**Background**

Tunnelling contractors support fresh rock with steel arches that are lifted, joined and anchored close to the face. Doing this from loaders and ladders is slow and exposes the crew. They need a self-propelled arch-setting and drilling rig: two booms with man baskets that lift and hold an arch, and a rock drill for its anchor holes.

**Goals**

- Handle arches of I-section, 100 to 250 mm deep, with 1,500 kg on each boom.
- Hold both full loads 10 m ahead of the boom roots, with a man in each basket.
- Serve tunnels 14 m wide, with the arch crown 12 m above the floor.
- Drill 51 mm anchor holes 3.5 m deep without adding a rod.
- Travel between faces without mains power, at 10 km/h on the level and up 15% ramps.

**Constraints**

- Folded for travel: at most 3.4 m wide, 4.0 m high and 15 m long, with 250 mm of ground clearance.
- Mass up to 36 t.
- At the face: site supply of 380 V, for about 60 kW of installed motors.
- Baskets to EN 280. A basket must stay level as its boom moves, and a lost supply must not let a load down.
- Wet rock dust, falling stones, rough and sloping floors, two shifts a day.
- Volume: 30 rigs a year. Works cost: no more than 350,000 euros.
- The maker is a medium-sized builder of mining machines. It has assembly, painting, machining, cutting, forming and welding shops. Regional suppliers offer castings, forgings, extrusions, mouldings, rubber, heat treatment, electronics, hydraulics and drivelines.

## Design

**What the arch asks of the machine**

1. **Load case.** With the boom level and fully out and the gripper lying forward, the arch hangs 14.6 m from the boom's root pin: 1.5 t × 9.81 × 14.6 m = 215 kN m. Boom and head bring this to an estimated 490 kN m, which sizes the boom, its cylinder and its turret.

2. **A separate drill arm.** A drill on one boom would save an arm, but that boom would have to release the arch before its foot is anchored. The third arm sits low between the booms. It carries a third gripper that steadies the arch foot during drilling.

**Reaching the crown, yet folding under 4 m**

3. **Three boom sections.** The stroke is 2 × 2,735 = 5,470 mm. One moving section, with the same overlap of 1.2 m, would need an outer tube of about 7.1 m against 4.36 m now. The folded boom and gripper would then end at 15.1 m instead of 12.5 m, past the length limit.

4. **The basket hangs from a drop arm.** With the boom level its rail stands at 3.49 m. A basket on top of the boom would pass the 4 m limit: the tube's top is at 2.96 m, and the rail adds 1.1 m even without a slewing drive.

5. **Folded S355 tubes.** Each section is two 10 mm channels, welded along mid-height where bending stress is least. The outer tube, 400 × 500, has a section modulus of about 2.53 × 10⁶ mm³ with its round corners. Even the full 490 kN m gives about 194 MPa in bending; twist, side load and fatigue of the welds are still to be worked out. High-strength plate would save weight, but the cost aim favours S355. Nylon pads wrap the corners and feed load into the webs; shims at the mouths take up wear.

**Holding men and steel without creeping**

6. **Hydraulics at 250 bar.** A 200 mm cylinder gives the boom 785 kN; a screw drive of that force would be bulky and exposed to grit. Counterbalance valves hold the loaded pivots, and lock valves the jaws. Worm drives with brakes turn booms and heads.

7. **Turrets as wide as the body allows.** The boom drive's seat is 980 across and centred 950 from the middle, so it ends at 1,440, inside the 1,450 half-width. Crossed rollers carry the tilting moment.

8. **Torque, needed against given (kN m).** Needs marked * are estimates to be tested.

| Axis | Needs | Gives |
|---|---|---|
| Boom swing, rig 3° out of level | 490 × sin 3° = 26 | 40 |
| Boom pitch, level | 490* | 785 kN × 0.729 m = 572 |
| Boom pitch, at −10° | about 480* | 785 × 0.624 = 490 |
| Basket levelling | 76* | 385 × 0.263 = 101 |
| Head slew, levelling failed | 44* | 48 |
| Gripper pitch | 39* | 44 |
| Gripper side swing | 31* | 198 × 0.206 = 41 |
| Drill arm swing, feed pressed sideways on the rock | 32.7 kN × 5.45 m = 178; rig 3° out of level, 178 + 106* × sin 3° = 184 | 180 |
| Drill arm lift, drilling upward | 248* | 260 |
| Feed roll | 60* | 69 |

Levelling and side swing work beside men, so they get more margin. A 125 bore would level with 81, only 7% above the need; 140 gives 33%. A 100 bore would swing the gripper with 32 against 31; 110 gives 41. The gripper's pitch keeps its 125 bore, as a 140 tube would cut 6 mm into the slewing table under it.

**Four metres of drilling on a five-metre beam**

9. **Ropes double the feed.** A direct cylinder of 4 m stroke would be over 8 m long when out. A 2 m cylinder with ropes moves the drill 4 m along a 5.05 m beam. Its 63 bore at 160 bar gives 50 kN, so 25 kN at the drill. The beam is an aluminium extrusion, whose flanges and inner lips come with the section.

10. **A tall pivot for the drill arm.** Weight and thrust put an estimated 284 kN m across its vertical pin. With the bushes 664 apart, each takes 428 kN, or 107 MPa on 80 × 50 mm. That is high for phosphor bronze: it must be checked against the maker's limit, and the bushes lengthened if it fails.

**Standing firm, then driving away**

11. **Four legs.** Each 120 mm cylinder lifts 283 kN. The stroke of 600 puts the feet 300 below the tyres' ground line, or 300 above it for travel. The front legs spread 500 each. A limiter keeps the overturning moment below two thirds of the restoring one.

12. **Diesel for travel, mains for work.** A 129 kW diesel drives both axles. In low gear the wheels pull 2.6 kN m × 22 / 0.685 m = 84 kN. A 36 t rig on 15%, with 3% rolling drag, needs 63 kN. The front axle is rigid; the rear one steers and rocks 8° to each side.

**Making thirty a year**

13. **Plate instead of castings.** At this volume patterns would be spread over few parts. Cut, folded and welded plate needs only cutting programs and jigs. Three widths for most forks, a few pin sizes and one cylinder barrel for levelling and drill arm swing keep stocks and cost down.

- Structure: S355 plate, cut, folded and welded. Bodywork and tanks: S235.
- Slewing seats: welded clamped, then ground flat.
- Pins: turned 42CrMo4. Bushes: pressed bronze.
- Boom pads: nylon. Feed gibs: acetal. Pads and bars of the arch jaws: 450 HB wear steel.
- Bought: cylinders, slewing drives, axles, engine, transmission, pumps, valves, rock drill and controls.

14. **Hoses and cables.** Each boom's lines arch over the deck to its root, run in a side tray, roll with the middle section and follow a tube to the tip. Slack loops serve the turning joints. A drum on the feed cylinder keeps the drill's hoses taut. The trailing cable winds on a driven reel with slip rings. Stop buttons in baskets, cab, nose and remote act through one safety relay.

**Order of assembly**

1. Weld and paint the frame with bumper, fenders, cab and lockers.
2. Fit legs and rear axle; bolt engine and transmission together and lower them in as one; then fit the front axle and the wheels.
3. Fit reel, power pack, tanks, hood, and the equipment of cab and cabinet.
4. Mount the drill arm, then wrist, foot gripper and feed.
5. Bolt on slewing drives and turrets; nest the boom sections on a bench and pin them on.
6. Add drop arms, baskets and grippers; lay hoses, fill and test.

For service, the mouth pads draw out with the boom assembled, pivot pins are greased through their heads, and hatches open on batteries, water pump, compressor and fuel tank.

**Check against the brief**

- 1,500 kg on each boom, both at 10 m: to be tested. The estimate allows 11.5 m; at full reach the limiter permits only about 500 kg each.
- Crown at 12 m: met in reach, 13.8 m at the jaws.
- Width of 14 m: met in reach, since a boom tip swings out to 9.8 m from the centreline. Sideways load is to be tested.
- Sections of 100 to 250 mm: 250 fits under the jaw's hook; grip on 100 is to be tested.
- Holes: met, 3.9 m deep with a 51 mm bit: 4.0 m of feed, less the gap between bit and rock.
- Speed: met, 12.5 km/h on the diesel. Ramp: met in pull, but missed at its foot with the drill arm level: the folded feed's nose hangs 0.58 m up, 6.3 m ahead of the front axle, where 15% has risen 0.95 m. The arm must travel 8° up, which lifts the nose by 6.5 m × sin 8° = 0.90 m; the clearance, about 0.5 m, is then to be tested.
- Travel width: met, 3.01 m over the hatch handles. Length: met, 13.5 m over the tow eyes, with the feed fore and aft and its arm raised 8°.
- Travel height: to be tested. The pump motor's cap is at 3.57 m, but the feed must travel rolled under its arm.
- Ground clearance: met, 300 mm under the feet.
- Mass: to be weighed. The estimate is 28.5 t; a tally of the pieces points nearer 33 t.
- Supply: met, 55 + 3 + 2.2 = 60 kW of motors.
- EN 280: rails of 1,100, toe boards of 150 and floor openings up to 14 mm are built in; levelling and stops are to be tested.
- Load held without supply: to be tested on every axis.
- Falling stones: missed in the baskets, which have no roof; the cab's 4 mm roof is to be tested. Each basket needs a protective roof that folds for travel, as 2 m of headroom over a floor at 2.39 m would pass 4 m, and lowers for the last lift to the crown, as the jaws hold an arch's underside at most 1.96 m above that floor and the roof would strike the arches already set. Its weight must go into the boom, levelling and tipping sums, and the crew's room under the lowered roof is to be tested.
- Dust, wet, rough floors and two shifts: to be tested.
- Sloping floors: with the nose downhill the legs level 3.2°, 300 mm over the 5.39 m from rear axle to front legs; tipping on steeper floors isn't worked out yet.
- Volume: not shown. The processes need no heavy tooling, but 30 a year is a rig every 12 days, and the shops' hours per rig must be set against that.
- Cost: not costed. S355, shared parts and plate construction serve it; bought units and labour must be priced against the 350,000 euros.

Some torques stay open. The drill arm's swing falls short out of level and needs larger cylinders. Margins are thin at boom pitch −10° with the boom fully out, beyond the 10 m asked, at the head slew and at the drill arm's lift: they must be recalculated from weighed parts, and the cylinder or drive enlarged where they fail. The boom race's capacity needs the supplier's confirmation. A fully loaded foot of 250 × 420 presses at 2.7 MPa, so soft floors need mats.

The model below still lacks the basket roofs and the larger cylinders for the drill arm's swing. I won't release it until they are drawn and their fit is checked.

design.py (build123d, millimetres) builds the pieces and their assembly, and ends with product, the parts list, where each made piece names the folder of its shop programs. Part 1 of 7:

FILE: design.py
"""Two-boom tunnel arch setter with a drill arm. The tail is at y = 0; each link has x along it, y to its left and z up."""
import math
from collections import namedtuple
from contextlib import contextmanager

from build123d import *


Pose = namedtuple("Pose", "swing pitch stage slew arm side reach tilt")
POSES = {-1: Pose(22, 41, 1500, -50, 90, -3, 0, 0), 1: Pose(-16, 42.5, 1570, 45, 90, 3, 0, 0)}
ARM_SWING, ARM_LIFT, ARM_OUT, FEED_SWING, FEED_TILT, CROWD, FEED, STEADY_OUT = -34, 7.5, 1000, -56, -22, 720, 460, 280
LEG_DOWN, DOOR_OPEN = 300, 90

# Carrier
HALF_W, BELLY_Z, SKIN_T = 1450, 450, 6
BUMPER_D, BUMPER_TOP, BUMPER_CREASE, BUMPER_T, NOTCH_X, NOTCH_Z = 180, 1310, 740, 12, 430, 895
TAIL_Y, WELL_Y, NOSE_Y, BULKHEADS = 200, 1450, 7500, (3290, 4810, 6040)
RAIL_X, RAIL_T, BED_Z, RAIL_HOLE = 440, 25, 1020, (2400, 1200)
SILL_X, SILL_Z, FENDER_Z, DECK_Z, DECK_T, NOSE_Z = 690, 1410, 1620, 1740, 25, 1480
HOOD_X, HOOD_Z, HOOD_Y, BRIDGE_Y = 630, 2500, (208, 2100), (2110, 3270)
HOOD_BOLTS = [(x, y) for x in (-662, 662) for y in (400, 1300)]
BRIDGE_BOLTS = [(x, y) for x in (-670, 670) for y in (2200, 3180)]
SLOT_L, SLOT_W, SLOT_PITCH, ROW_PITCH, UPPER_ROW, LOWER_ROW = 168, 30, 205, 58, 2425, 1275
GRILLE_BOLTS = [(x, z) for x in (-590, 590) for z in (1470, 1960, 2450)]
TAIL_LAMP, SIGNAL_LAMP, LAMP_SIZE = (595, 1180), (520, 1020), 100
CAB_FLOOR, CAB_PANEL_Z, CAB_WALL_Y, CAB_POST, CAB_GROMMET, WALL_STOP_AT = 620, 1560, 1480, 60, (760, 2400), (850, 2250)
SEAT_AT, COLUMN_AT, BEACON_AT, PRECLEANER_AT = (1050, 1120), (1050, 420), (1050, 600), (90, 1500)
DISPLAY_AT, CAB_STOP_AT, RESET_AT = (830, 1478), (970, 1150), (970, 1060)  # ahead of the driver, and at his left hand
GRAB_D, GRAB_R, GRAB_X, GRAB_FOOT, GRAB_TOP, GRAB_THREAD = 20, 50, 1364, (1070, 1170), 1480, 15
EXTINGUISHER_X, EXTINGUISHER_Y = (735, 925, 1075, 1350), 108
DOOR_Y, DOOR_W, DOOR_Z, HINGE_Z, PINTLE_D = 3380, 700, (770, 1705), (950, 1550), 10.7
HATCH_Y, HATCH_TOP, HATCH_LAP, HATCH_HINGE_Z, HANDLE_IN, HANDLE_Z = (4900, 6005), 1600, 30, (750, 1500), 110, 1250
HINGE_OUT, PINTLE_FOOT, DOOR_T, LATCH_GAP = 10, 22, 3, 22
HATCH_HINGE_Y = HATCH_Y[0] - HATCH_LAP - HINGE_OUT
HATCH_W = HATCH_Y[1] + HATCH_LAP - HATCH_HINGE_Y
HOOD_DOOR_Y, HOOD_DOOR_Z, HOOD_HINGE_Z, HOOD_LATCH_Z, HOOD_FRAME_T = (660, 1220), (1650, 2330), (1850, 2250), 1900, 6
WALL_COVER_AT, WALL_COVER, MIRROR_AT = (1060, 1925), (680, 510), (1414, 2380)
WALL_COVER_BOLTS = [(x, z) for x in (-320, 320) for z in (-235, 235)]
PANEL_BOLTS = [(y, z) for y in (DOOR_Y + 35, DOOR_Y + DOOR_W - 20) for z in (820, 1650)]
REEL_AT, REEL_R, REEL_W, DRUM_R, DRUM_WRAP, STAND_X = (950, 2340), 683, 320, 340, 340, -960
RIM_TUBE, RIM_ARC, REEL_PILOT_PLAY = (34, 3), 90, 1
REEL_CLAMP, REEL_CLAMP_Z, TRAILING_D = Rot(0, 0, -30) * Pos(145, 0, 8), 82, 42
FAIRLEAD_AT, FAIRLEAD_W, FAIRLEAD_TOP, FAIRLEAD_Y = (-1210, 1880), 480, 2160, 80
MOTOR_AT, MOTOR_PCD, MOTOR_SPIGOT, MOTOR_FLANGE_T = (-1000, 2600, 2620), 500, (450, 5), 22  # IEC 250 B5 flange, FF500
STAND_HALF, FENDER_BRACKET_Z, FENDER_BRACKET_X = 300, 1260, 1150
COOLER_AT, VALVES_AT = (-280, 2560), ((250, 2380), (250, 2720), (250, 3060))
OIL_TANK, OIL_TANK_AT = (680, 960, 820), (1067, 2030)  # 520 litres
FUEL_TANK, FUEL_TANK_AT, FILLER_AT = (600, 500, 470), (1050, 5230), (200, 0)  # 135 litres
OIL_HAND_HOLE, FUEL_HAND_HOLE, HAND_HOLE_D, HAND_HOLE_PCD, HAND_HOLE_BOLTS, DRAIN_AT = (0, -280), (-110, 0), 180, 220, 6, (240, -180)
SUCTION_AT, SUCTION_BORE, SUCTION_FLANGE = (350, 180), 64, (140, 110, 20)  # low on the oil tank's inner wall
GASKET_T, GASKET_GAP = 3, 2.5
COMPRESSOR_AT, WATER_PUMP_AT, BATTERIES_AT = (1050, 5720), (-1050, 5720), ((-1100, 5080), (-1100, 5380))
CABINET_X, CABINET_Y, CABINET_TOP, CABLE_ENTRY = (1040, 1430), (2600, 3260), 2440, (2900, 1770)
CABINET_MIDDLE, CABINET_WALL = (sum(CABINET_Y) / 2, (FENDER_Z + CABINET_TOP) / 2), CABINET_X[0] + 4
CABINET_BOLTS = [(CABINET_MIDDLE[0] + y, CABINET_MIDDLE[1] + z) for y in (-305, 0, 305) for z in (-385, -125, 125, 385) if y or abs(z) > 125]
STARTER_AT, SUPPLY_AT, CONTROLLER_AT, BOARD_AT, RELAY_AT = (2800, 2020), (3080, 2020), (2800, 2315), (3045, 2290), (3185, 2290)
STARTER_H, EARTH_AT, ISOLATOR_AT, CABLE_SLOT, EXHAUST_AT = 180, (3135, 1850), (-1300, 5945), (480, 70), (-350, 1700)
BOARD, BOARD_HOLES = (180, 100, 1.6), [(x, y) for x in (-85, 85) for y in (-45, 45)]
PLUGS = {"left basket": (-64, 40), "right basket": (-36, 40), "nose": (-8, 40), "radio": (20, 40), "cab": (48, 40),
         "contactor": (-64, 15), "controller": (-32, 15), "reset": (10, 15), "relay inputs": (55, 15), "relay contacts": (65, -10),
         "dump 1": (-68, -40), "dump 2": (-50, -40), "dump 3": (-32, -40), "engine": (-14, -40), "transmission": (4, -40), "brakes": (22, -40), "supply": (66, -40)}
CONTROLLER_PLUGS = ["left boom", "right boom", "drill arm", "bank 1", "bank 2", "bank 3", "display", "gear lever", "seat", "transmission", "engine", "tank"]
DECK_LAMP, HEAD_LAMP, CAMERA_AT, NOSE_STOP_AT = (330, 3480), (900, 1320), (0, 1425), (-500, 1400)

# Running gear and legs
REAR_AXLE_Y, WHEELBASE, TRACK, TYRE_R, TYRE_W, RIM_R = 2270, 4500, 2422, 685, 380, 305  # tyre 14.00-24
WHEEL_PCD, WHEEL_STUDS, STUD_D, STUD_HOLE, HUB_SPIGOT, WHEEL_BORE, AXLE_RATIO = 335, 10, 22, 26, 280.8, 281, 22  # ISO 4107 ten-hole hub, studs M22 x 1.5
FRONT_AXLE_Y = REAR_AXLE_Y + WHEELBASE
KINGPIN_X, STEER_ARM, TIE_ARM, STEER_BASE_X, TRUNNION_Y, TRUNNION_T, TRUNNION_NIPPLE = 950, 190, 400, 300, 231, 50, (200, -140)
TRUNNION_BOLTS = [(x, z) for x in (-42, 42) for z in (100, 170)]
AXLE_ROCK, AXLE_TUBE_D, TONGUE_HALF, TONGUE_SADDLE_R = 8, 170, 55, 90  # the rear axle's rock, its tube, and the stops that the rails hold over it
TONGUE_Z = round(TYRE_R + (RAIL_X + RAIL_T) * math.tan(math.radians(AXLE_ROCK)) + AXLE_TUBE_D / 2 / math.cos(math.radians(AXLE_ROCK)), 1)
HANGER_FOOT, HANGER_TOP, GUSSET_X, GUSSET_ARCH = 60, BED_Z - 20 - TYRE_R, 110, 215  # over the rear axle's middle
AXLE_SEAT_Z, AXLE_BOLTS = 805, [(x, y) for x in (-65, 65) for y in (-140, 140)]
RADIATOR_Y, ENGINE_Y, GEARBOX_Y, OUTPUT_Y, PINION_Y, SHAFT_PCD = 380, 1200, 2650, (2930, 3220), 330, 140
BELL_AT, BELL_D, BELL_PILOT, BELL_PCD, BELL_T, INPUT_SHAFT = (600, 330), 451, 409.58, 428.62, 10, (45, 60)  # SAE J617 No. 3 flywheel housing, twelve M10
LEG_X, REAR_LEG_Y, FRONT_LEG_Y, LEG_BEAM_Z, LEG_PIN_Z, FOOT_PIN_Z, BEAM_PINS = 1360, 3190, 7660, 1010, 1510, 120, (70, 1210)
LEG_SLEEVE, LEG_POST, LEG_WALL, LEG_DOUBLER_T, LEG_BEAM, CROSS_TUBE, CROSS_MOUTH, CROSS_COLLARS, LEG_PLATE_T = 180, 160, 8, 12, 250, 280, 1180, (650, 1155), 25
LEG_SLEEVE_Z, LEG_POST_Z, SOLE, FOOT_GAP = (490, 1600), (50, 1140), (250, 420), LEG_POST + 2 * LEG_DOUBLER_T + 1

# Pivots: forks of 20 plate in three widths, and the forks of 30 plate at the roots
ROOT_GAP, WIDE, NARROW, SLIM, LUG_T, ROOT_T = 464, 242, 172, 104, 20, 30
PIN_PLAY, END_PLAY, PIN_HEAD, FLAG_T, LEAD_IN, BUSH_FLANGE, LUG_H, GREASEWAY = 0.2, 0.5, 12, 8, 1, 5, 70, 92
Flag = namedtuple("Flag", "bolt length reach")
FLAGS = {40: Flag(8, 20, 40), 60: Flag(12, 25, 55), 80: Flag(16, 35, 70)}  # pin: the bolt of its flag, and how far from the pin
BUSHES = {40: (50, 40), 60: (72, 60), 80: (90, 50)}  # pin: seat, length
BOSSES, BOSS_PLAY = {40: 76, 60: 100, 80: 140}, 0.4  # the turned tube for each pin, and its room in the holes that it is welded into
BUSH_TIGHT = {40: 0.06, 60: 0.08, 80: 0.09}
CIRCLIPS = {30: (28.6, 1.5), 40: (37.5, 1.75), 60: (57, 2), 80: (76.5, 2.5)}  # DIN 471: groove, thickness
REAMED, BORE_STOCK, SEAT_RUN_OUT = (30, 40, 50, 60, 72, 80, 90), 0.4, 3  # H7 bores
HEXAGONS = {6: (10, 4), 8: (13, 5.3), 10: (16, 6.4), 12: (18, 7.5), 16: (24, 10), 20: (30, 12.5), 24: (36, 15)}  # ISO 4017, grade 10.9, set with thread locker
LOCK_NUTS = {6: (5.2, 7), 10: (8.4, 11.4)}  # ISO 7040: height of the hexagon, and over the collar
CLEAR = {3: 3.2, 6: 6.6, 8: 9, 10: 11, 12: 13.5, 16: 17.5, 20: 22, 24: 26}
PITCHES = {3: 0.5, 6: 1, 8: 1.25, 10: 1.5, 12: 1.75, 16: 2, 20: 2.5, 24: 3}
SUNK = {6: 13.5, 12: 27}  # the countersinks for ISO 10642 heads
EDGE_BREAK = 0.3  # cut steel edges are broken by hand before folding, welding and painting; they are drawn square

# Booms
FACE_STOCK = 0.5  # the slewing drives' seats are too wide for the mill: they are welded clamped to a plate, then ground flat
TURRET_AT, TURRET_BASE_T, BOOM_PIVOT, PITCH_BASE, PITCH_LUG = (950, 4050), 45 - FACE_STOCK, (-300, 860), (200, 200), (2250, -390)
TURRET_SEAT_T, WORM_TURN = 40 - FACE_STOCK, 165  # the worm case lies under the boom, where the foot is pressed down
ROOT_COVERS, ROOT_COVER_D, ROOT_COVER_PCD, ROOT_HAND_HOLE, COLLAR_RIB_Z = (300, 640), 200, 172, 140, (30, 90, 150)
SADDLE_X, SADDLE_TOP, PITCH_LUG_X, SADDLE_RIB_Z = (2000, 2750), -80, (2120, 2630), -330
TURRET_WEBS = (TURRET_AT[1] - 360, TURRET_AT[1] + 360)  # under the slewing rings
Stage = namedtuple("Stage", "w h tail mouth tail_t")
OUTER, MIDDLE, INNER = Stage(400, 500, -130, 4230, 45), Stage(340, 440, 270, 4470, 45), Stage(280, 380, 670, 4650, 45)
BOOM_T, BOOM_CORNER, COLLAR, COLLAR_STEP, RAM_Z = 10, 35, 45, 180, 104
PAD_L, PAD_LEG, PAD_T, PAD_CORNER, PAD_THREAD, STAGE_GAP, WIPER_T, WIPER_SQUEEZE, RETAINER_T, KEEPER_T = 350, 65, 19.6, 32, 30, 20, 6, 2.5, 15, 3
PAD_PLAY, PEG_HOLE, TAIL_STOP_T, MOUTH_STOP_T, STOP_LEG, STOP_SCREW_AT, WIPER_GAP = 0.5, (13, 45), 15, 25, 70, -52, 5.5
GUIDE_D, GUIDE_T, GUIDE_PCD, GUIDE_PLAY = 196, 25, 164, 3  # the ring that carries the upper cylinder's barrel
SHIM, SHIM_T, SHIM_POCKET, SHIM_AT = (330, 40, 10), 3, 1.5, -38
TIP_PIN, LEVEL_BASE, LEVEL_LUG = (5090, -420), (4760, -330), (-20, -980)
TRAY_X, TRAY_Y, TRAY_W, TRAY_Z, TRAY_BRACKETS, HOSE_TUBE, HOSE_TUBE_Z = (400, 3550), 390, 250, -170, (900, 3350), (180, 80, 4300), 150
HOSE_LOOP_X = 265  # the hoses roll along the tray with the middle stage; their drag chain is left out
POST_X, FOOT_Z, SLEW_X, POST_LAMP, CHEEK_FOOT = (120, 330), (-900, -700), 900, (225, -620), 200
KNEE_R, NECK, BOX_ENDS = 200, (400, -410), ((-35, -60), (40, 50))  # the drop arm's inner knee, the radius and end of its neck, and its box's ends at the boss
TIP_WEB = (0, 170), (135, 170), (360, -220), (0, -220)  # from the tip plate's face
FLOOR_Z, BASKET, RAIL_H, RAIL, RAIL_R, SKIRT_H = 600, (800, 1000), 1100, 40, 120, 480
RAIL_LINE = ((BASKET[0] - RAIL) / 2, (BASKET[1] - RAIL) / 2)
ENTRY_W, TOE_BOARD, BASKET_POST, DROP_BAR_T, LADDER_W, RUNG_PITCH, STIRRUP = 450, 150, 30, 12, 360, 300, (8, 50, 20)  # to EN 280
CONSOLE_AT, BASKET_STOP_AT, BASKET_CABLE_AT = (-70, 965), (155, 965), (-300, 400)
FLOOR_HOLE, CABLE_LANE, FLOOR_DRAINS = 14, 14, [(x, y) for x in (-220, 220) for y in (-400, 400)]  # to EN 280, no opening passes a ball of 15
FLOOR_COVER_D, FLOOR_COVER_T, FLOOR_COVER_PCD = 570, 6, 540
SKIRT_HOLES, SKIRT_HOLE_D = [(x, z) for x in range(-210, 211, 60) for z in (220, 300, 380)], 36
VALVE_GUARD, VALVE_GUARD_Y, GUARD_SLOT, GUARD_ROWS = (320, 260, 30), 450, (200, 20), range(50, 171, 40)
SEAT_PIVOT, SEAT_BASE, SEAT_CRANK, SEAT_FACE, SIDE_PIN = (740, 300), (-245, 180), (-152, -217), 110, 260
BOOM_SENSOR_AT, DRAW_WIRE_Z, BASKET_VALVE_AT, BASKET_SENSOR_AT = (330, 0), 320, (0, 430), (260, 490)

# Grippers
SLEEVE, SLEEVE_T, SLEEVE_X, POST, POST_T, POST_SPAN = 160, 12, (-90, 1022), 120, 10, (178, 1295)
POST_PAD, PAD_LIP, LIP_PLAY, LIP_PLATE_T, PAD_KEEPER_T = (100, 80, 7.6), 8, 0.75, 12, 6
SIDE_BASE, SIDE_LUG_X, REACH_PINS, TILT_PIN, TILT_BASE, TILT_LUG = (-70, 260), 640, (130, 1080), 1230, (670, -240), (50, -240)
TABLE_X, TABLE, JAW_PIVOT, JAW_BASE, JAW_TAIL, JAW_TIP, JAW_BAR = 270, (220, 720, 12), (250, 205), (165, -190), (-76, -48), (200, -10), 70
JAW_PAD, JAW_FACE, JAW_HOOK, JAW_PAD_SCREWS, JAW_PAD_SEAT = (250, 30, 25), -97, (35, 25), [(x, 0) for x in (-80, 0, 80)], 11
JAW_PAD_AT = (TABLE_X + TABLE[2] + 2 + JAW_PAD[0] / 2, JAW_FACE - JAW_PAD[2])
TOOTH_PITCH, TOOTH_LAND, RIDGE_H, JAW_THREAD, JAW_BAR_THREAD = 10, 0.5, 3, 18, 36

# Drill arm and feed
ARM_ROOT_Y, PEDESTAL_Z, PEDESTAL_BACK, SWING_BASE, SWING_EYE, ANCHOR_X, ANCHOR_TOP, SWIVEL_X = 6250, 2000, -200, (-965, 320), (0, 350), -1050, 2400, (-30, 130)
SWING_Z, SWIVEL_BAY = PEDESTAL_Z + ROOT_GAP / 2, WIDE + LUG_T
SWIVEL_GAP, SWIVEL_Z = ROOT_GAP + SWIVEL_BAY, SWING_Z - SWIVEL_BAY / 2  # the swivel reaches down to a lug in line with the deck
PEDESTAL_HALF, PEDESTAL_FOOT, PEDESTAL_TOP, PEDESTAL_RIB_Y, PEDESTAL_EYE = 185, 330, PEDESTAL_Z + ROOT_GAP + 70, 160, 110
ARM_PIVOT, LIFT_BASE, LIFT_LUG, LIFT_LUG_X = (360, 2500), (420, 2080), (1300, -300), (950, 1700)
ARM_OUTER, ARM_INNER, ARM_RAM_Z = Stage(260, 340, -150, 2800, 20), Stage(200, 280, 250, 2950, 20), 90
ROLL_L, ROLL_D, ROLL_PISTON, ROLL_NECK, ROLL_FLANGE, ROLL_PCD, ROLL_BOLTS = 838, 350, 280, 220, 230, (410, 290), 18
WRIST_X, WRIST_Z, WRIST_RIB_Y = 900, 180, 195
FEED_PIVOT, FEED_TILT_BASE, FEED_TILT_LUG, STEADY_PIVOT, STEADY_DROOP, FEED_VALVE_AT = (20, 940), (-330, 250), -400, (30, 350), 19, (-120, 520)
STEADY_BASE = tuple(Vector(STEADY_PIVOT) + Vector(SIDE_BASE).rotate(Axis.Z, -STEADY_DROOP))[:2]  # where the third gripper's cylinder is pinned
FORK_FOOT, FORK_WEB_T, FORK_WEBS = 185, 12, ((-170, 670), (-104, 820))  # half the foot's length; the place and top of each web
CRADLE_X, CRADLE_TOP, SHOES, CROWD_BASE, HOSE_DRUM_AT, HOSE_DRUM_R = (-450, 1000), 200, (-350, 900), (200, 150), (-330, 350), 240
BEAM_L, BEAM_H, BEAM_HALF, BEAM_FLANGE, BEAM_TAIL, BEAM_Z, CROWD_PIN = 5050, 150, 145, 20, -2500, 235, 4000
BEAM_WEB, BEAM_FLOOR, BEAM_LIP_Z, BEAM_TAIL_T, ADJUSTER_L = (100, 112), 14, 29.5, 30, 30
BEAM_END_BOLTS = [(y, z) for y in (-123, 123) for z in (10, 140)]
GIB, GIB_GROOVE, GIB_BOLTS, GIB_Y = (200, 50, 50), (20.3, 20.4), (-65, 65), 160
ROPE_D, ROPE_Y, ROPE_ANCHOR_X, RETURN_SHEAVE, FEED_SHEAVE, SHEAVE_H, SHEAVE_FORK = 12, 85, (620, 760), (490, 127), (2900, 70), 34, 65
RETURN_ROPE_Z, FEED_ROPE_Z, FEED_RAM_Z = RETURN_SHEAVE[1], FEED_SHEAVE[1], FEED_SHEAVE[1]
FEED_BARREL, GUIDE_X, SLIDE_Z, SLIDE_X, SLIDE_GIBS, ROD_Z, ROD_L, SHANK_X = (420, 2790), 2880, 165, 350, (310, 670), 310, 4305, 810
GLAND_X, SHOE_TOP, SHOE_BOLTS, LINK_BOLTS, CARRIAGE_BOLTS = 480, 29, [(0, -65), (0, 65)], [(450, 60), (510, 60)], [(-80, 0), (-40, 0)]
CENTRALISER_D, CENTRALISER_T, CENTRALISER_BOLTS = 39, 12, [(60, -28), (60, 28)]
FEED_DRUM_AT, DRUM_ARM_Y, DRUM_CORE_R, HOSE_LANE, HOSE_BRACKET_X, HOSE_BRACKET_BOLTS = (100, 252), 215, 162, 45, 2400, (50, 90)
DRUM_Y, DRUM_HOSE_R = DRUM_ARM_Y + (NARROW + 2 * LUG_T) / 2, DRUM_CORE_R + 15

# Bought units
OIL_BAR, CROWD_BAR = 250, 105  # the crowd's reducing valve lets it hold the feed's weight and thrust, and no more
Ram = namedtuple("Ram", "bore rod closed stroke pin base_w eye_w valve bar", defaults=[OIL_BAR])
RAMS = {
    "Pitch": Ram(200, 125, 1640, 970, 80, ROOT_GAP - 2, NARROW - 2, True),
    "Head": Ram(125, 70, 760, 450, 60, WIDE - 2, NARROW - 2, True),
    "Lift": Ram(200, 110, 1030, 530, 80, ROOT_GAP - 2, ARM_OUTER.w - 2, True),
    "Arm swing": Ram(140, 80, 760, 410, 60, WIDE - 2, WIDE - 2, True),
    "Levelling": Ram(140, 80, 760, 410, 60, WIDE - 2, NARROW - 2, True),  # the same barrel, with a narrower eye on its rod
    "Swing": Ram(80, 45, 600, 320, 40, NARROW - 2, SLIM - 2, True),
    "Side": Ram(110, 45, 600, 320, 40, NARROW - 2, SLIM - 2, True),
    "Tilt": Ram(63, 35, 475, 260, 40, POST - 2, NARROW - 2, True),
    "Jaw": Ram(80, 45, 335, 110, 40, WIDE - 2, NARROW - 2, False),
    "Reach": Ram(50, 30, 950, 500, 30, 134, 40, False),
    "Crowd": Ram(63, 50, 1300, 1000, 40, SLIM - 1, SLIM - 1, False, CROWD_BAR),
    "Steering": Ram(80, 45, 560, 180, 40, SLIM - 4, SLIM - 4, False),
    "Leg": Ram(120, 80, LEG_PIN_Z - FOOT_PIN_Z - LEG_DOWN, 600, 60, 163, 143, False),
    "Spread": Ram(50, 30, 1140, 500, 30, 253, 216, False),
}
Pusher = namedtuple("Pusher", "bore rod length stroke tail bolt holes")  # flange-mounted telescope cylinders
BOOM_RAM = Pusher(100, 63, 3250, 2735, MIDDLE.tail - MIDDLE.tail_t - OUTER.tail, 16, [(y, z) for y in (-85, 85) for z in (-45, 45)])
ARM_RAM = Pusher(63, 36, 1400, 1200, 380, 10, [(y, z) for y in (-55, 55) for z in (-22, 22)])
FEED_BORE, FEED_ROD, FEED_STROKE, FEED_BAR = 63, 50, 2000, 160
Slew = namedtuple("Slew", "ring ring_pcd foot_pcd bore height foot bolt foot_bolt ring_angles foot_angles")
BIG_SLEW = Slew(410, 750, 920, 150, 130, 45, 24, 80, [a for a in range(0, 360, 15) if a % 90 != 45], range(-144, 145, 16))  # its race has crossed rollers of 32
FEED_SLEW = Slew(265, 460, 610, 70, 100, 20, 20, 50, range(15, 360, 30), range(-125, 126, 50))
SMALL_SLEW = FEED_SLEW._replace(ring_angles=[a for a in range(0, 360, 18) if a % 180 not in (0, 36, 144)],
                                foot_angles=[*range(-145, -34, 22), *range(35, 146, 22)])  # under a basket, the same wheel between two worms
REEL_SLEW, REEL_MOTOR = Slew(215, 370, 510, 70, 100, 20, 20, 40, range(0, 360, 60), range(-125, 126, 50)), (255, 100)
SLEW_SEAT_T, SLEW_TABLE_T, PILOT_W, PILOT_H = 30 - FACE_STOCK, 25 - FACE_STOCK, 15, 6  # both rings of a drive have a spigot
# Mounting holes, their bolts, the foot's thickness, and that of a sheet too thin to tap, which takes lock nuts
Foot = namedtuple("Foot", "holes bolt length t sheet", defaults=[0])
FEET = {
    "Diesel engine": Foot([(x, y) for x in (-380, 380) for y in (-380, 380)], 16, 40, 20),
    "Transmission": Foot([(x, y) for x in (-340, 340) for y in (-200, 150)], 16, 40, 20),
    "Radiator": Foot([(x, 110) for x in (-380, 380)], 12, 25, 8),
    "Oil cooler": Foot([(x, y) for x in (-140, 140) for y in (-350, 350)], 10, 25, 8, 5),
    "Valve bank": Foot([(x, 0) for x in (-250, 250)], 10, 25, 8, 5),
    "Basket valve": Foot([(x, 0) for x in (-170, 170)], 10, 25, 8),
    "Basket console": Foot([(x, 0) for x in (-135, 135)], 6, 20, 6, 6),
    "Compressor": Foot([(x, y) for x in (-280, 280) for y in (-130, 130)], 10, 20, 8),
    "Water pump": Foot([(x, y) for x in (-280, 280) for y in (-130, 130)], 10, 20, 8),
    "Battery": Foot([(x, 0) for x in (-280, 280)], 10, 20, 8),
    "Driver seat": Foot([(x, y) for x in (-280, 280) for y in (-150, 150)], 10, 20, 8),
    "Steering column": Foot([(x, 0) for x in (-230, 230)], 10, 20, 8),
    "Fairlead": Foot([(x, y) for x in (-150, 150) for y in (-140, 140)], 10, 25, 8, 6),
    "Slip ring": Foot([(x, 0) for x in (-130, 130)], 10, 25, 8),
    "Return filter": Foot([(x, 0) for x in (-100, 100)], 8, 16, 8),
    "Suction valve": Foot([(x, y) for x in (-44.45, 44.45) for y in (-25.4, 25.4)], 12, 30, 12),  # SAE J518 code 61 flange, 2 1/2 inch
    "Fuel filler": Foot([(x, 0) for x in (-60, 60)], 8, 16, 8),
    "Precleaner": Foot([(x, 0) for x in (-160, 160)], 6, 16, 6, 3),
    "Extinguisher": Foot([(-55, -55), (55, 55)], 6, 12, 4),
    "Beacon": Foot([(x, 0) for x in (-65, 65)], 6, 20, 6, 4),
    "Stop button": Foot([(x, 0) for x in (-48, 48)], 6, 20, 6, 6),
    "Reset button": Foot([(x, 0) for x in (-48, 48)], 6, 20, 6, 6),
    "Safety relay": Foot([(0, y) for y in (-65, 65)], 6, 20, 6, 4),
    "Mains handle": Foot([(x, 0) for x in (-48, 48)], 6, 16, 6, 3),
    "Cable clamp": Foot([(0, y) for y in (-45, 45)], 8, 16, 8),
    "Display": Foot([(x, 0) for x in (-125, 125)], 6, 20, 6, 4),
    "Door handle": Foot([(0, y) for y in (-60, 60)], 6, 16, 6, 3),
    "Inclinometer": Foot([(x, 0) for x in (-45, 45)], 6, 12, 4),
    "Boom sensor": Foot([(x, 0) for x in (-125, 125)], 8, 16, 8),
    "Motor starter": Foot([(0, y) for y in (-165, 165)], 6, 20, 6, 4),
    "Power supply": Foot([(0, y) for y in (-120, 120)], 6, 20, 6, 4),
    "Controller": Foot([(x, 0) for x in (-115, 115)], 6, 20, 6, 4),
    "Rock drill": Foot([(x, y) for x in (-50, 0, 50) for y in (-122, 122)], 12, 40, 25),
    "Earth bar": Foot([(x, 0) for x in (-60, 60)], 6, 20, 6, 4),
    "Battery isolator": Foot([(x, 0) for x in (-90, 90)], 8, 20, 8),
}
# The forks whose pins something turns on: the plates' plane, the pin's place, size and grip, and the way to its flag's bolt
Fork = namedtuple("Fork", "plane at pin grip way")
ROOT_GRIP, WIDE_GRIP, NARROW_GRIP, SLIM_GRIP = ROOT_GAP + 2 * ROOT_T, WIDE + 2 * LUG_T, NARROW + 2 * LUG_T, SLIM + 2 * LUG_T
FORKS = {
    "boom root": Fork(Plane.XZ, BOOM_PIVOT, 80, ROOT_GRIP, -70),
    "pitch base": Fork(Plane.XZ, PITCH_BASE, 80, ROOT_GRIP, 135),
    "pitch lug": Fork(Plane.XZ, PITCH_LUG, 80, NARROW + 2 * ROOT_T, 60),
    "tip": Fork(Plane.XZ, TIP_PIN, 60, WIDE_GRIP, 150),
    "level base": Fork(Plane.XZ, LEVEL_BASE, 60, WIDE_GRIP, 30),
    "level lug": Fork(Plane.XZ, LEVEL_LUG, 60, NARROW_GRIP, 35),
    "seat pivot": Fork(Plane.XZ, SEAT_PIVOT, 60, WIDE_GRIP, 180),
    "seat base": Fork(Plane.XZ, SEAT_BASE, 60, WIDE_GRIP, 90),
    "seat crank": Fork(Plane.XZ, SEAT_CRANK, 60, NARROW_GRIP, 0),
    "side pin": Fork(Plane.XY, (SIDE_PIN, 0), 60, NARROW_GRIP, 120),
    "side base": Fork(Plane.XY, (SIDE_PIN + SIDE_BASE[0], SIDE_BASE[1]), 40, NARROW_GRIP, -90),
    "lug": Fork(Plane.XZ, (0, LUG_H), 40, SLIM_GRIP, -90),
    "tilt pin": Fork(Plane.XZ, (0, 0), 40, NARROW_GRIP, -60),
    "tilt lug": Fork(Plane.XZ, TILT_LUG, 40, NARROW_GRIP, 60),
    "tilt base": Fork(Plane.XZ, TILT_BASE, 40, SLIM_GRIP, 15),
    "jaw pivot": Fork(Plane.XY, JAW_PIVOT, 40, WIDE_GRIP, -90),
    "jaw base": Fork(Plane.XY, JAW_BASE, 40, WIDE_GRIP, 15),
    "jaw tail": Fork(Plane.XY, JAW_TAIL, 40, NARROW_GRIP, 135),
    "pedestal": Fork(Plane.XY, (0, 0), 80, SWIVEL_GAP + 2 * ROOT_T, 180),
    "swing base": Fork(Plane.XY, SWING_BASE, 60, WIDE_GRIP, 135),
    "swing eye": Fork(Plane.XY, SWING_EYE, 60, WIDE_GRIP, -45),
    "arm root": Fork(Plane.XZ, ARM_PIVOT, 80, ROOT_GRIP, -90),
    "lift base": Fork(Plane.XZ, LIFT_BASE, 80, ROOT_GRIP, 120),
    "lift lug": Fork(Plane.XZ, LIFT_LUG, 80, ARM_OUTER.w + 2 * ROOT_T, 45),
    "feed pivot": Fork(Plane.XZ, FEED_PIVOT, 60, NARROW_GRIP, -105),
    "feed tilt base": Fork(Plane.XZ, FEED_TILT_BASE, 40, NARROW_GRIP, 0),
    "feed tilt lug": Fork(Plane.XZ, (FEED_TILT_LUG, 0), 40, SLIM_GRIP, 30),
    "steady pivot": Fork(Plane.XZ, STEADY_PIVOT, 60, NARROW_GRIP, -90),
    "steady base": Fork(Plane.XZ, STEADY_BASE, 40, NARROW_GRIP, 90),
    "crowd base": Fork(Plane.XZ, CROWD_BASE, 40, SLIM_GRIP, -135),
    "drum": Fork(Plane.XZ, (0, 0), 40, NARROW_GRIP, -90),
    "steering base": Fork(Plane.XY, (STEER_BASE_X, -STEER_ARM), 40, SLIM_GRIP, 90),
    "steering arm": Fork(Plane.XY, (0, -STEER_ARM), 40, SLIM_GRIP, -90),
    "tie arm": Fork(Plane.XY, (0, -TIE_ARM), 40, SLIM_GRIP, 90),
}
X, Y, Z = Vector(1, 0, 0), Vector(0, 1, 0), Vector(0, 0, 1)
SIDES = (-1, 1)


# Sketches and features that the pieces share

def polar(r, degrees):
    return r * math.cos(math.radians(degrees)), r * math.sin(math.radians(degrees))


def circle_of(pcd, count, first=0):
    return [polar(pcd / 2, first + 360 * k / count) for k in range(count)]


def sized(points, d, at=(0, 0)):
    return [(at[0] + u, at[1] + v, d) for u, v in points]


def taps(unit, at):
    """The holes under a bought unit's foot: tapped in plate, clear in sheet."""
    holes, d, _, _, sheet = FEET[unit]
    return sized(holes, CLEAR[d] if sheet else d, at)


def slew_foot(s):
    return [polar(s.foot_pcd / 2, a) for a in s.foot_angles]


def slew_ring(s):
    return [polar(s.ring_pcd / 2, a) for a in s.ring_angles]


def motor_bolts():
    return circle_of(MOTOR_PCD, 8, 22.5)


def pilot_hole(s, play=0):
    return 0, 0, 2 * (s.bore + PILOT_W) + play


def flag_hole(fork):
    _, at, d, _, way = FORKS[fork]
    return sized([polar(FLAGS[d].reach, way)], FLAGS[d].bolt, at)[0]


def pin_holes(*forks):
    """The reamed hole of each pin, and the tapped one for its flag."""
    return [hole for fork in forks for hole in ((*FORKS[fork].at, FORKS[fork].pin), flag_hole(fork))]


def rect(u0, u1, v0, v1, r=0):
    return [(u0 + r, v0 + r, r), (u1 - r, v0 + r, r), (u1 - r, v1 - r, r), (u0 + r, v1 - r, r)]


def centred(w, h, r=0, at=(0, 0)):
    return rect(at[0] - w / 2, at[0] + w / 2, at[1] - h / 2, at[1] + h / 2, r)


def slot(u, v, length, width):
    return [(u - (length - width) / 2, v, width / 2), (u + (length - width) / 2, v, width / 2)]


def outline(corners):
    """A face wrapped anticlockwise round sharp corners (u, v) and arcs (u, v of the centre, radius; negative if hollow)."""
    rounds = [(Vector(c[0], c[1]), c[2] if len(c) > 2 else 0) for c in corners]
    with BuildSketch() as face:
        if len(rounds) == 1:
            with Locations(rounds[0][0]):
                Circle(rounds[0][1])
        else:
            pairs = list(zip(rounds, rounds[1:] + rounds[:1]))
            normals = [math.degrees(math.atan2((b - a).Y, (b - a).X) - math.acos((r - s) / (b - a).length)) for (a, r), (b, s) in pairs]
            with BuildLine():
                for k, ((a, r), (b, s)) in enumerate(pairs):
                    sweep = (normals[k] - normals[k - 1]) % (360 if r > 0 else -360)
                    if r:
                        ThreePointArc(*[a + polar(r, normals[k - 1] + sweep * f) for f in (0, 0.5, 1)])
                    Line(a + polar(r, normals[k]), b + polar(s, normals[k]))
            make_face()
    return face.sketch


def turned(profile, plane=Plane.XY):
    """A profile of (radius, height) revolved about the plane's normal."""
    with BuildPart() as part:
        with BuildSketch(Plane(plane.origin, plane.x_dir, -plane.y_dir)):
            add(outline(profile))
        revolve(axis=Axis(plane.origin, plane.z_dir))
    return part.part


def bore(plane, u, v, d, length):
    """The room of a reamed hole, with a lead-in at each mouth."""
    r, h = d / 2, length / 2
    profile = [(0, -h), (r + LEAD_IN, -h), (r, LEAD_IN - h), (r, h - LEAD_IN), (r + LEAD_IN, h), (0, h)]
    return turned(profile, Plane(plane.from_local_coords((u, v)), plane.x_dir, plane.z_dir))


def plate(plane, t, corners, holes=(), windows=()):
    """A flat piece, half of its thickness on each side of the plane."""
    with BuildPart() as part:
        with BuildSketch(plane):
            add(outline(corners))
            cut_outs = [*windows, *([(u, v, d / 2)] for u, v, d in holes if d not in REAMED)]
            if cut_outs:
                add([outline(c) for c in cut_outs], mode=Mode.SUBTRACT)
        extrude(amount=t / 2, both=True)
        for u, v, d in holes:
            if d in REAMED:
                add(bore(plane, u, v, d, t), mode=Mode.SUBTRACT)
    return part.part


def folded(plane, span, t, radius, line, cuts=()):
    """A sheet whose middle follows a line of points in the plane, with that inside bend radius, over a span along the normal."""
    points, right, left = [Vector(p) for p in line], [], []
    ways = [(b - a).normalized() for a, b in zip(points, points[1:])]
    for p, before, after in zip(points, ways[:1] + ways, ways + ways[-1:]):
        turn = math.atan2(before.cross(after).Z, before.dot(after))
        if abs(turn) < 1e-9:
            right.append(tuple(p + before.cross(Z) * t / 2)[:2])
            left.append(tuple(p - before.cross(Z) * t / 2)[:2])
        else:
            c = p + (after - before).normalized() * ((radius + t / 2) / math.cos(turn / 2))
            right.append((c.X, c.Y, radius + t if turn > 0 else -radius))
            left.append((c.X, c.Y, -radius if turn > 0 else radius + t))
    with BuildPart() as part:
        with BuildSketch(plane.offset(span[0])):
            add(outline(right + left[::-1]))
        extrude(amount=span[1] - span[0])
        if cuts:
            add(list(cuts), mode=Mode.SUBTRACT)
    return part.part


def box_tube(plane, span, w, h, wall, cuts=(), corner=None):
    corner = corner or 2 * wall
    with BuildPart() as part:
        with BuildSketch(plane.offset(span[0])):
            RectangleRounded(w, h, corner)
            RectangleRounded(w - 2 * wall, h - 2 * wall, corner - wall, mode=Mode.SUBTRACT)
        extrude(amount=span[1] - span[0])
        if cuts:
            add(list(cuts), mode=Mode.SUBTRACT)
    return part.part


def block(x0, x1, y0, y1, z0, z1, edge=0):
    with BuildPart() as part:
        with Locations((x0, y0, z0)):
            Box(x1 - x0, y1 - y0, z1 - z0, align=Align.MIN)
        if edge:
            chamfer(part.edges(), edge)
    return part.part


def bar(start, way, length, d):
    with BuildPart() as part:
        with BuildSketch(Plane(start, z_dir=way)):
            Circle(d / 2)
        extrude(amount=length)
    return part.part


def drilled(holes, z, depth=30):
    """Upright holes through a sheet whose top is at z."""
    return [bar((x, y, z + 1), -Z, depth, d) for x, y, d in holes]


def countersunk(at, normal, d, t):
    """The room of a flush screw's hole, through a wall of t."""
    r, rim = CLEAR[d] / 2, SUNK[d] / 2
    return turned([(0, -t), (r, -t), (r, r - rim), (rim, 0), (0, 0)], Plane(at, z_dir=normal))


def blind_tap(at, way, d, depth):
    """The room of a blind tapped hole, drilled three pitches deeper than its thread."""
    core, deep = round(d - PITCHES[d] + 0.01, 1) / 2, depth + 3 * PITCHES[d]
    return turned([(0, 0), (d / 2, 0), (d / 2, depth), (core, depth), (core, deep), (0, deep + 0.6 * core)], Plane(at, z_dir=way))


# Pivot parts

def pin(d, grip):
    """The shank points to -z from under the head. The pins of the forks have a greaseway that opens between the bushes."""
    (groove, clip), r, seat = CIRCLIPS[d], (d - PIN_PLAY) / 2, -grip - END_PLAY
    end = seat - 9
    with BuildPart() as part:
        add(turned([(0, end), (r - LEAD_IN, end), (r, end + LEAD_IN), (r, seat - clip - 0.15), (groove / 2, seat - clip - 0.15), (groove / 2, seat), (r, seat),
                    (r, 0), (d / 2 + 6, 0), (d / 2 + 6, PIN_HEAD - 1), (d / 2 + 5, PIN_HEAD), (0, PIN_HEAD)]))
        if any((fork.pin, fork.grip) == (d, grip) for fork in FORKS.values()):
            add(bar((0, 0, PIN_HEAD), -Z, 12, 10), mode=Mode.SUBTRACT)  # M10 x 1 for a DIN 71412 nipple
            add(turned([(0, -GREASEWAY - 6.7), (4.5, -GREASEWAY - 4), (4.5, 0), (0, 0)]), mode=Mode.SUBTRACT)
            add(bar((-r, 0, -GREASEWAY), X, r, 5), mode=Mode.SUBTRACT)
    return part.part


def pin_flag(d):
    """It is welded round the pin's head."""
    size, _, reach = FLAGS[d]
    return plate(Plane.XY, FLAG_T, [(0, 0, d / 2 + 15), (reach, 0, size + 6)], [(0, 0, d + 12 + BOSS_PLAY), (reach, 0, CLEAR[size])])


def circlip(d):
    groove, t = CIRCLIPS[d]
    with BuildPart() as part:
        with BuildSketch():
            Circle(0.55 * d + 2)
            Circle(groove / 2, mode=Mode.SUBTRACT)
            Rectangle(6, d, align=(Align.CENTER, Align.MAX), mode=Mode.SUBTRACT)
        extrude(amount=t)
    return part.part


def bush(d):
    seat, length = BUSHES[d]
    r, out, rim = d / 2, (seat + BUSH_TIGHT[d]) / 2, seat / 2 + 8
    return turned([(r, -length), (out - LEAD_IN, -length), (out, LEAD_IN - length), (out, 0), (rim, 0), (rim, BUSH_FLANGE), (r + LEAD_IN, BUSH_FLANGE), (r, BUSH_FLANGE - LEAD_IN)])


def boss(d, gap):
    """The tube that carries two bushes for a pin of d in a fork of that gap."""
    r, end, deep = BUSHES[d][0] / 2, gap / 2 - BUSH_FLANGE - 1, BUSHES[d][1] + SEAT_RUN_OUT
    half = [(BOSSES[d] / 2, end), (r + LEAD_IN, end), (r, end - LEAD_IN), (r, end - deep), (r - BORE_STOCK / 2, end - deep)]
    return turned(half + [(u, -z) for u, z in half[::-1]])


def bolt(d, length):
    flats, head = HEXAGONS[d]
    with BuildPart() as part:
        with BuildSketch():
            RegularPolygon(flats / 2, 6, major_radius=False)
        extrude(amount=head)
        Cylinder(d / 2, length, align=(Align.CENTER, Align.CENTER, Align.MAX))
    return part.part


def lock_nut(d):
    with BuildPart() as part:
        with BuildSketch():
            RegularPolygon(HEXAGONS[d][0] / 2, 6, major_radius=False)
        extrude(amount=LOCK_NUTS[d][0])
        add(bar((0, 0, 0), Z, LOCK_NUTS[d][1], HEXAGONS[d][0] - 1))
        Hole(d / 2)
    return part.part


def screw(d, length):
    with BuildPart() as part:
        add(turned([(0, -length), (d / 2, -length), (d / 2, 0), (0.75 * d + 0.5, 0), (0.75 * d + 0.5, d), (0, d)]))
        with BuildSketch(Plane.XY.offset(d)):
            RegularPolygon(0.4 * d, 6, major_radius=False)
        extrude(amount=-d / 2, mode=Mode.SUBTRACT)
    return part.part


def sunk_screw(d, length):
    r = 1.12 * d
    with BuildPart() as part:
        add(turned([(0, -length), (d / 2, -length), (d / 2, d / 2 - r), (r, 0), (0, 0)]))
        with BuildSketch():
            RegularPolygon(d / 3, 6, major_radius=False)
        extrude(amount=-0.36 * d, mode=Mode.SUBTRACT)
    return part.part


def make_bolt_m6x10():
    return bolt(6, 10)


def make_bolt_m6x12():
    return bolt(6, 12)


def make_bolt_m6x16():
    return bolt(6, 16)


def make_bolt_m6x20():
    return bolt(6, 20)


def make_bolt_m8x12():
    return bolt(8, 12)


def make_bolt_m8x16():
    return bolt(8, 16)


def make_bolt_m8x20():
    return bolt(8, 20)


def make_bolt_m10x20():
    return bolt(10, 20)


def make_bolt_m10x25():
    return bolt(10, 25)


def make_bolt_m10x40():
    return bolt(10, 40)


def make_bolt_m10x50():
    return bolt(10, 50)


def make_bolt_m10x65():
    return bolt(10, 65)


def make_bolt_m12x25():
    return bolt(12, 25)


def make_bolt_m12x30():
    return bolt(12, 30)


def make_bolt_m12x35():
    return bolt(12, 35)


def make_bolt_m12x40():
    return bolt(12, 40)


def make_bolt_m12x60():
    return bolt(12, 60)


def make_bolt_m16x35():
    return bolt(16, 35)


def make_bolt_m16x40():
    return bolt(16, 40)


def make_bolt_m16x65():
    return bolt(16, 65)


def make_bolt_m20x40():
    return bolt(20, 40)


def make_bolt_m20x50():
    return bolt(20, 50)


def make_bolt_m20x60():
    return bolt(20, 60)


def make_bolt_m24x60():
    return bolt(24, 60)


def make_bolt_m24x80():
    return bolt(24, 80)


def make_bush_40():
    return bush(40)


def make_bush_60():
    return bush(60)


def make_bush_80():
    return bush(80)


def make_circlip_30():
    return circlip(30)


def make_circlip_40():
    return circlip(40)


def make_circlip_60():
    return circlip(60)


def make_circlip_80():
    return circlip(80)


def make_pin_flag_40():
    return pin_flag(40)


def make_pin_flag_60():
    return pin_flag(60)


def make_pin_flag_80():
    return pin_flag(80)


def make_arm_swing_cylinder_barrel():
    return ram_barrel(RAMS["Arm swing"])


def make_arm_swing_cylinder_rod():
    return ram_rod(RAMS["Arm swing"])


def make_crowd_cylinder_barrel():
    return ram_barrel(RAMS["Crowd"])


def make_crowd_cylinder_rod():
    return ram_rod(RAMS["Crowd"])


def make_head_cylinder_barrel():
    return ram_barrel(RAMS["Head"])


def make_head_cylinder_rod():
    return ram_rod(RAMS["Head"])


def make_jaw_cylinder_barrel():
    return ram_barrel(RAMS["Jaw"])


def make_jaw_cylinder_rod():
    return ram_rod(RAMS["Jaw"])


def make_leg_cylinder_barrel():
    return ram_barrel(RAMS["Leg"])


def make_leg_cylinder_rod():
    return ram_rod(RAMS["Leg"])


def make_levelling_cylinder_rod():
    return ram_rod(RAMS["Levelling"])


def make_lift_cylinder_barrel():
    return ram_barrel(RAMS["Lift"])


def make_lift_cylinder_rod():
    return ram_rod(RAMS["Lift"])


def make_lock_nut_m6():
    return lock_nut(6)


def make_lock_nut_m10():
    return lock_nut(10)


def make_pin_30x65():
    return pin(30, 65)


def make_pin_30x120():
    return pin(30, 120)


def make_pin_30x160():
    return pin(30, 160)


def make_pin_30x250():
    return pin(30, 250)


def make_pin_30x280():
    return pin(30, 280)


def make_pin_40x144():
    return pin(40, 144)


def make_pin_40x212():
    return pin(40, 212)


def make_pin_40x282():
    return pin(40, 282)


def make_pin_60x204():
    return pin(60, 204)


def make_pin_60x212():
    return pin(60, 212)


def make_pin_60x225():
    return pin(60, 225)


def make_pin_60x282():
    return pin(60, 282)


def make_pin_80x232():
    return pin(80, 232)


def make_pin_80x320():
    return pin(80, 320)


def make_pin_80x524():
    return pin(80, 524)


def make_pin_80x786():
    return pin(80, 786)


def make_pitch_cylinder_barrel():
    return ram_barrel(RAMS["Pitch"])


def make_pitch_cylinder_rod():
    return ram_rod(RAMS["Pitch"])


def make_reach_cylinder_barrel():
    return ram_barrel(RAMS["Reach"])


def make_reach_cylinder_rod():
    return ram_rod(RAMS["Reach"])


def make_screw_m3x6():
    return screw(3, 6)


def make_screw_m8x25():
    return screw(8, 25)


def make_sunk_screw_m6x12():
    return sunk_screw(6, 12)


def make_sunk_screw_m12x25():
    return sunk_screw(12, 25)


def make_spread_cylinder_barrel():
    return ram_barrel(RAMS["Spread"])


def make_spread_cylinder_rod():
    return ram_rod(RAMS["Spread"])


def make_steering_cylinder_barrel():
    return ram_barrel(RAMS["Steering"])


def make_steering_cylinder_rod():
    return ram_rod(RAMS["Steering"])


def make_swing_cylinder_barrel():
    return ram_barrel(RAMS["Swing"])


def make_swing_cylinder_rod():
    return ram_rod(RAMS["Swing"])


def make_side_cylinder_barrel():
    return ram_barrel(RAMS["Side"])


def make_side_cylinder_rod():
    return ram_rod(RAMS["Side"])


def make_tilt_cylinder_barrel():
    return ram_barrel(RAMS["Tilt"])


def make_tilt_cylinder_rod():
    return ram_rod(RAMS["Tilt"])


def make_grease_nipple():
    with BuildPart() as part:
        add(turned([(0, -6), (5, -6), (5, 0), (2.5, 6), (3.25, 9), (2, 12), (0, 12)]))
        with BuildSketch():
            RegularPolygon(5.5, 6, major_radius=False)
        extrude(amount=4)
    return part.part


def make_root_boss():
    return boss(80, ROOT_GAP)


def make_swivel_boss():
    return boss(80, SWIVEL_GAP)


def make_wide_boss():
    return boss(60, WIDE)


def make_narrow_boss():
    return boss(60, NARROW)


def make_tilt_boss():
    return boss(40, NARROW)


def make_jaw_boss():
    return boss(40, WIDE)


# Hydraulic cylinders and slewing drives

def tube_r(ram):
    return round(ram.bore * 0.59)


def ram_stations(ram):
    """Along a pinned cylinder: the eye's radius, the piston's seat when closed, and the piston's length."""
    eye = round(ram.pin * 0.85)
    return eye, eye + ram.bore // 3, ram.bore // 2

def ram_barrel(ram):
    (eye, seat, piston), r, gland = ram_stations(ram), tube_r(ram), ram.rod / 2 + 0.05
    front = ram.closed - eye - piston
    with BuildPart() as part:
        add(turned([(0, eye - 8), (eye / 2, eye - 8), (r - 4, eye + 4), (r, eye + 8), (r, front - 3), (r - 3, front), (gland, front), (gland, seat + piston + ram.stroke),
                    (ram.bore / 2, seat + piston + ram.stroke), (ram.bore / 2, seat), (0, seat)], Plane.YZ))
        add(bar((0, -ram.base_w / 2, 0), Y, ram.base_w, 2 * eye))
        add(bore(Plane.XZ, 0, 0, ram.pin, ram.base_w), mode=Mode.SUBTRACT)
        if ram.valve:  # the counterbalance valve, and its pipe to the rod side
            add(block(seat + 60, seat + 150, -25, 25, r - 5, r + 40, 2))
            add(bar((seat + 150, 0, r + 14), X, front - seat - 200, 14))
            add(bar((front - 50, 0, r - 4), Z, 30, 24))
    return part.part


def ram_rod(ram):
    eye, seat, piston = ram_stations(ram)
    with BuildPart() as part:
        add(bar((seat, 0, 0), X, piston, ram.bore - 0.1))
        add(bar((seat, 0, 0), X, ram.closed - seat - ram.pin / 2 - 2, ram.rod))
        add(bar((ram.closed, -ram.eye_w / 2, 0), Y, ram.eye_w, 2 * eye))
        add(bore(Plane.XZ, ram.closed, 0, ram.pin, ram.eye_w), mode=Mode.SUBTRACT)
    return part.part


def pusher_barrel(ram):
    """The flange bears on x = 0, and the rod leaves toward -x."""
    gland, (y, z) = ram.rod / 2 + 0.05, ram.holes[-1]
    with BuildPart() as part:
        add(turned([(gland, 0), (tube_r(ram), 0), (tube_r(ram), ram.length - 5), (tube_r(ram) - 5, ram.length), (0, ram.length), (0, 160 + ram.stroke),
                    (ram.bore / 2, 160 + ram.stroke), (ram.bore / 2, 80), (gland, 80)], Plane.YZ))
        add(plate(Plane.YZ.offset(-10), 20, centred(2 * y + 2.4 * ram.bolt, 2 * tube_r(ram) + 10, 8), [(0, 0, 2 * gland), *sized(ram.holes, CLEAR[ram.bolt])]))
    return part.part


def pusher_rod(ram):
    with BuildPart() as part:
        add(bar((80 + ram.stroke, 0, 0), X, 80, ram.bore - 0.1))
        add(bar((-ram.tail, 0, 0), X, ram.tail + 80 + ram.stroke, ram.rod))
        add(bar((-ram.tail, 0, 0), X, 50, 24), mode=Mode.SUBTRACT)
    return part.part


def spigot(s, plane):
    r = s.bore + PILOT_W - 0.1
    return turned([(s.bore, 0), (r, 0), (r, PILOT_H - LEAD_IN), (r - LEAD_IN, PILOT_H), (s.bore, PILOT_H)], plane)


def slew_housing(s, *gearing):
    race, out, top = s.ring - 10, s.ring + 15, s.height - 15
    with BuildPart() as part:
        add(turned([(s.bore, 0), (s.foot_pcd / 2 + 25, 0), (s.foot_pcd / 2 + 25, s.foot), (out, s.foot), (out, top), (race + 0.1, top), (race + 0.1, top - 19.9),
                    (s.ring + 0.1, top - 19.9), (s.ring + 0.1, 14.9), (s.bore, 14.9)]))
        add([spigot(s, -Plane.XY), *gearing])
        add(drilled(sized(slew_foot(s), CLEAR[s.bolt]), s.foot, s.foot + 2), mode=Mode.SUBTRACT)
    return part.part


def worm_stations(s):
    """How far the worm lies from the drive's axis, and the height and half the length of its case."""
    return s.foot_pcd / 2 + 20, s.height - 15, 0.4 * s.ring


def worm_housing(s, sides=(-1,)):
    """Each worm has its case, orbital motor and brake, and the first one the encoder."""
    worm, top, half = worm_stations(s)
    cases = [block(*sorted((side * (worm + top / 2), side * (s.ring + 5))), -half, half, 0, top, 8) for side in sides]
    motors = [bar((side * worm, 0, top / 2), Y, half + 190, top - 6) for side in sides]
    return slew_housing(s, *cases, *motors, bar((-worm, 0, top / 2), -Y, half + 50, 58))


def slew_wheel(s):
    race, top = s.ring - 10, s.height - 15
    with BuildPart() as part:
        add(turned([(s.bore, 15), (s.ring, 15), (s.ring, top - 20), (race, top - 20), (race, s.height), (s.bore, s.height)]))
        add(spigot(s, Plane.XY.offset(s.height)))
        add(drilled(sized(slew_ring(s), s.bolt), s.height, 39), mode=Mode.SUBTRACT)
    return part.part


def make_telescope_barrel():
    return pusher_barrel(BOOM_RAM)


def make_telescope_rod():
    return pusher_rod(BOOM_RAM)


def make_arm_extension_barrel():
    return pusher_barrel(ARM_RAM)


def make_arm_extension_rod():
    return pusher_rod(ARM_RAM)


def make_boom_slew_housing():
    return worm_housing(BIG_SLEW)


def make_boom_slew_ring():
    return slew_wheel(BIG_SLEW)


def make_small_slew_housing():
    return worm_housing(SMALL_SLEW, SIDES)


def make_small_slew_ring():
    return slew_wheel(SMALL_SLEW)


def make_feed_slew_housing():
    return worm_housing(FEED_SLEW)


def make_feed_slew_ring():
    return slew_wheel(FEED_SLEW)


def make_reel_slew_housing():
    """The pinion's case, and its motor, which goes through the stand."""
    out, d = REEL_MOTOR
    return slew_housing(REEL_SLEW, block(-out - 60, -REEL_SLEW.ring - 5, -65, 65, 0, REEL_SLEW.height - 15, 8), bar((-out, 0, 10), -Z, 180, d))


def make_reel_slew_ring():
    return slew_wheel(REEL_SLEW)


# Turret

def slew_seat(s, t=SLEW_SEAT_T):
    return plate(Plane.XY, t, [(0, 0, s.foot_pcd / 2 + 30)], [pilot_hole(s), *sized(slew_foot(s), s.bolt)])


def slew_table(s, t=SLEW_TABLE_T, rim=5):
    return plate(Plane.XY, t, [(0, 0, s.ring + rim)], [pilot_hole(s), *sized(slew_ring(s), CLEAR[s.bolt])])


def make_turret_seat():
    return slew_seat(BIG_SLEW, TURRET_SEAT_T)


def make_turret_base():
    return slew_table(BIG_SLEW, TURRET_BASE_T, 20)


def make_turret_cheek():
    corners = [(-290, TURRET_BASE_T), (290, TURRET_BASE_T), (*PITCH_BASE, 135), (*BOOM_PIVOT, 140)]
    return plate(Plane.XZ, ROOT_T, corners, pin_holes("boom root", "pitch base"))


def make_turret_web():
    return plate(Plane.YZ, 20, rect(-ROOT_GAP / 2, ROOT_GAP / 2, TURRET_BASE_T, 440), [(0, 230, 160)])


# Telescopic boom: each stage is two folded channels, welded together along its sides, where bending stresses it least

def pad_pegs(stage):
    return [(y * stage.w / 2, z * stage.h / 2) for y in SIDES for z in SIDES]


def make_boom_pad():
    """It wraps the stage's corner, so that the load goes straight into the webs. Its backs are milled to the gap that the welded stages leave.
    Steel at both ends takes its drag; a bolt's tip in its plain hole only pegs it while it goes in."""
    r, middle, (peg, deep) = BOOM_CORNER, PAD_T - PAD_CORNER, PEG_HOLE
    with BuildPart() as part:
        add(plate(Plane.YZ, PAD_L, [(0, -PAD_LEG), (PAD_T, -PAD_LEG), (middle, middle, PAD_CORNER), (-PAD_LEG, PAD_T), (-PAD_LEG, 0), (-r, -r, -r)]))
        add(turned([(0, 0), (peg / 2, 0), (peg / 2, deep), (0, deep + 0.3 * peg)], Plane.YZ.offset(-PAD_L / 2)), mode=Mode.SUBTRACT)
    return part.part


def pad_stop(t, inside, outside, corner):
    """An angle in the gap between two stages, from inside to outside as measured from the inner one."""
    r, middle = BOOM_CORNER, outside - corner
    return plate(Plane.YZ, t, [(inside, -STOP_LEG), (outside, -STOP_LEG), (middle, middle, corner), (-STOP_LEG, outside), (-STOP_LEG, inside), (-r, -r, -r - inside)])
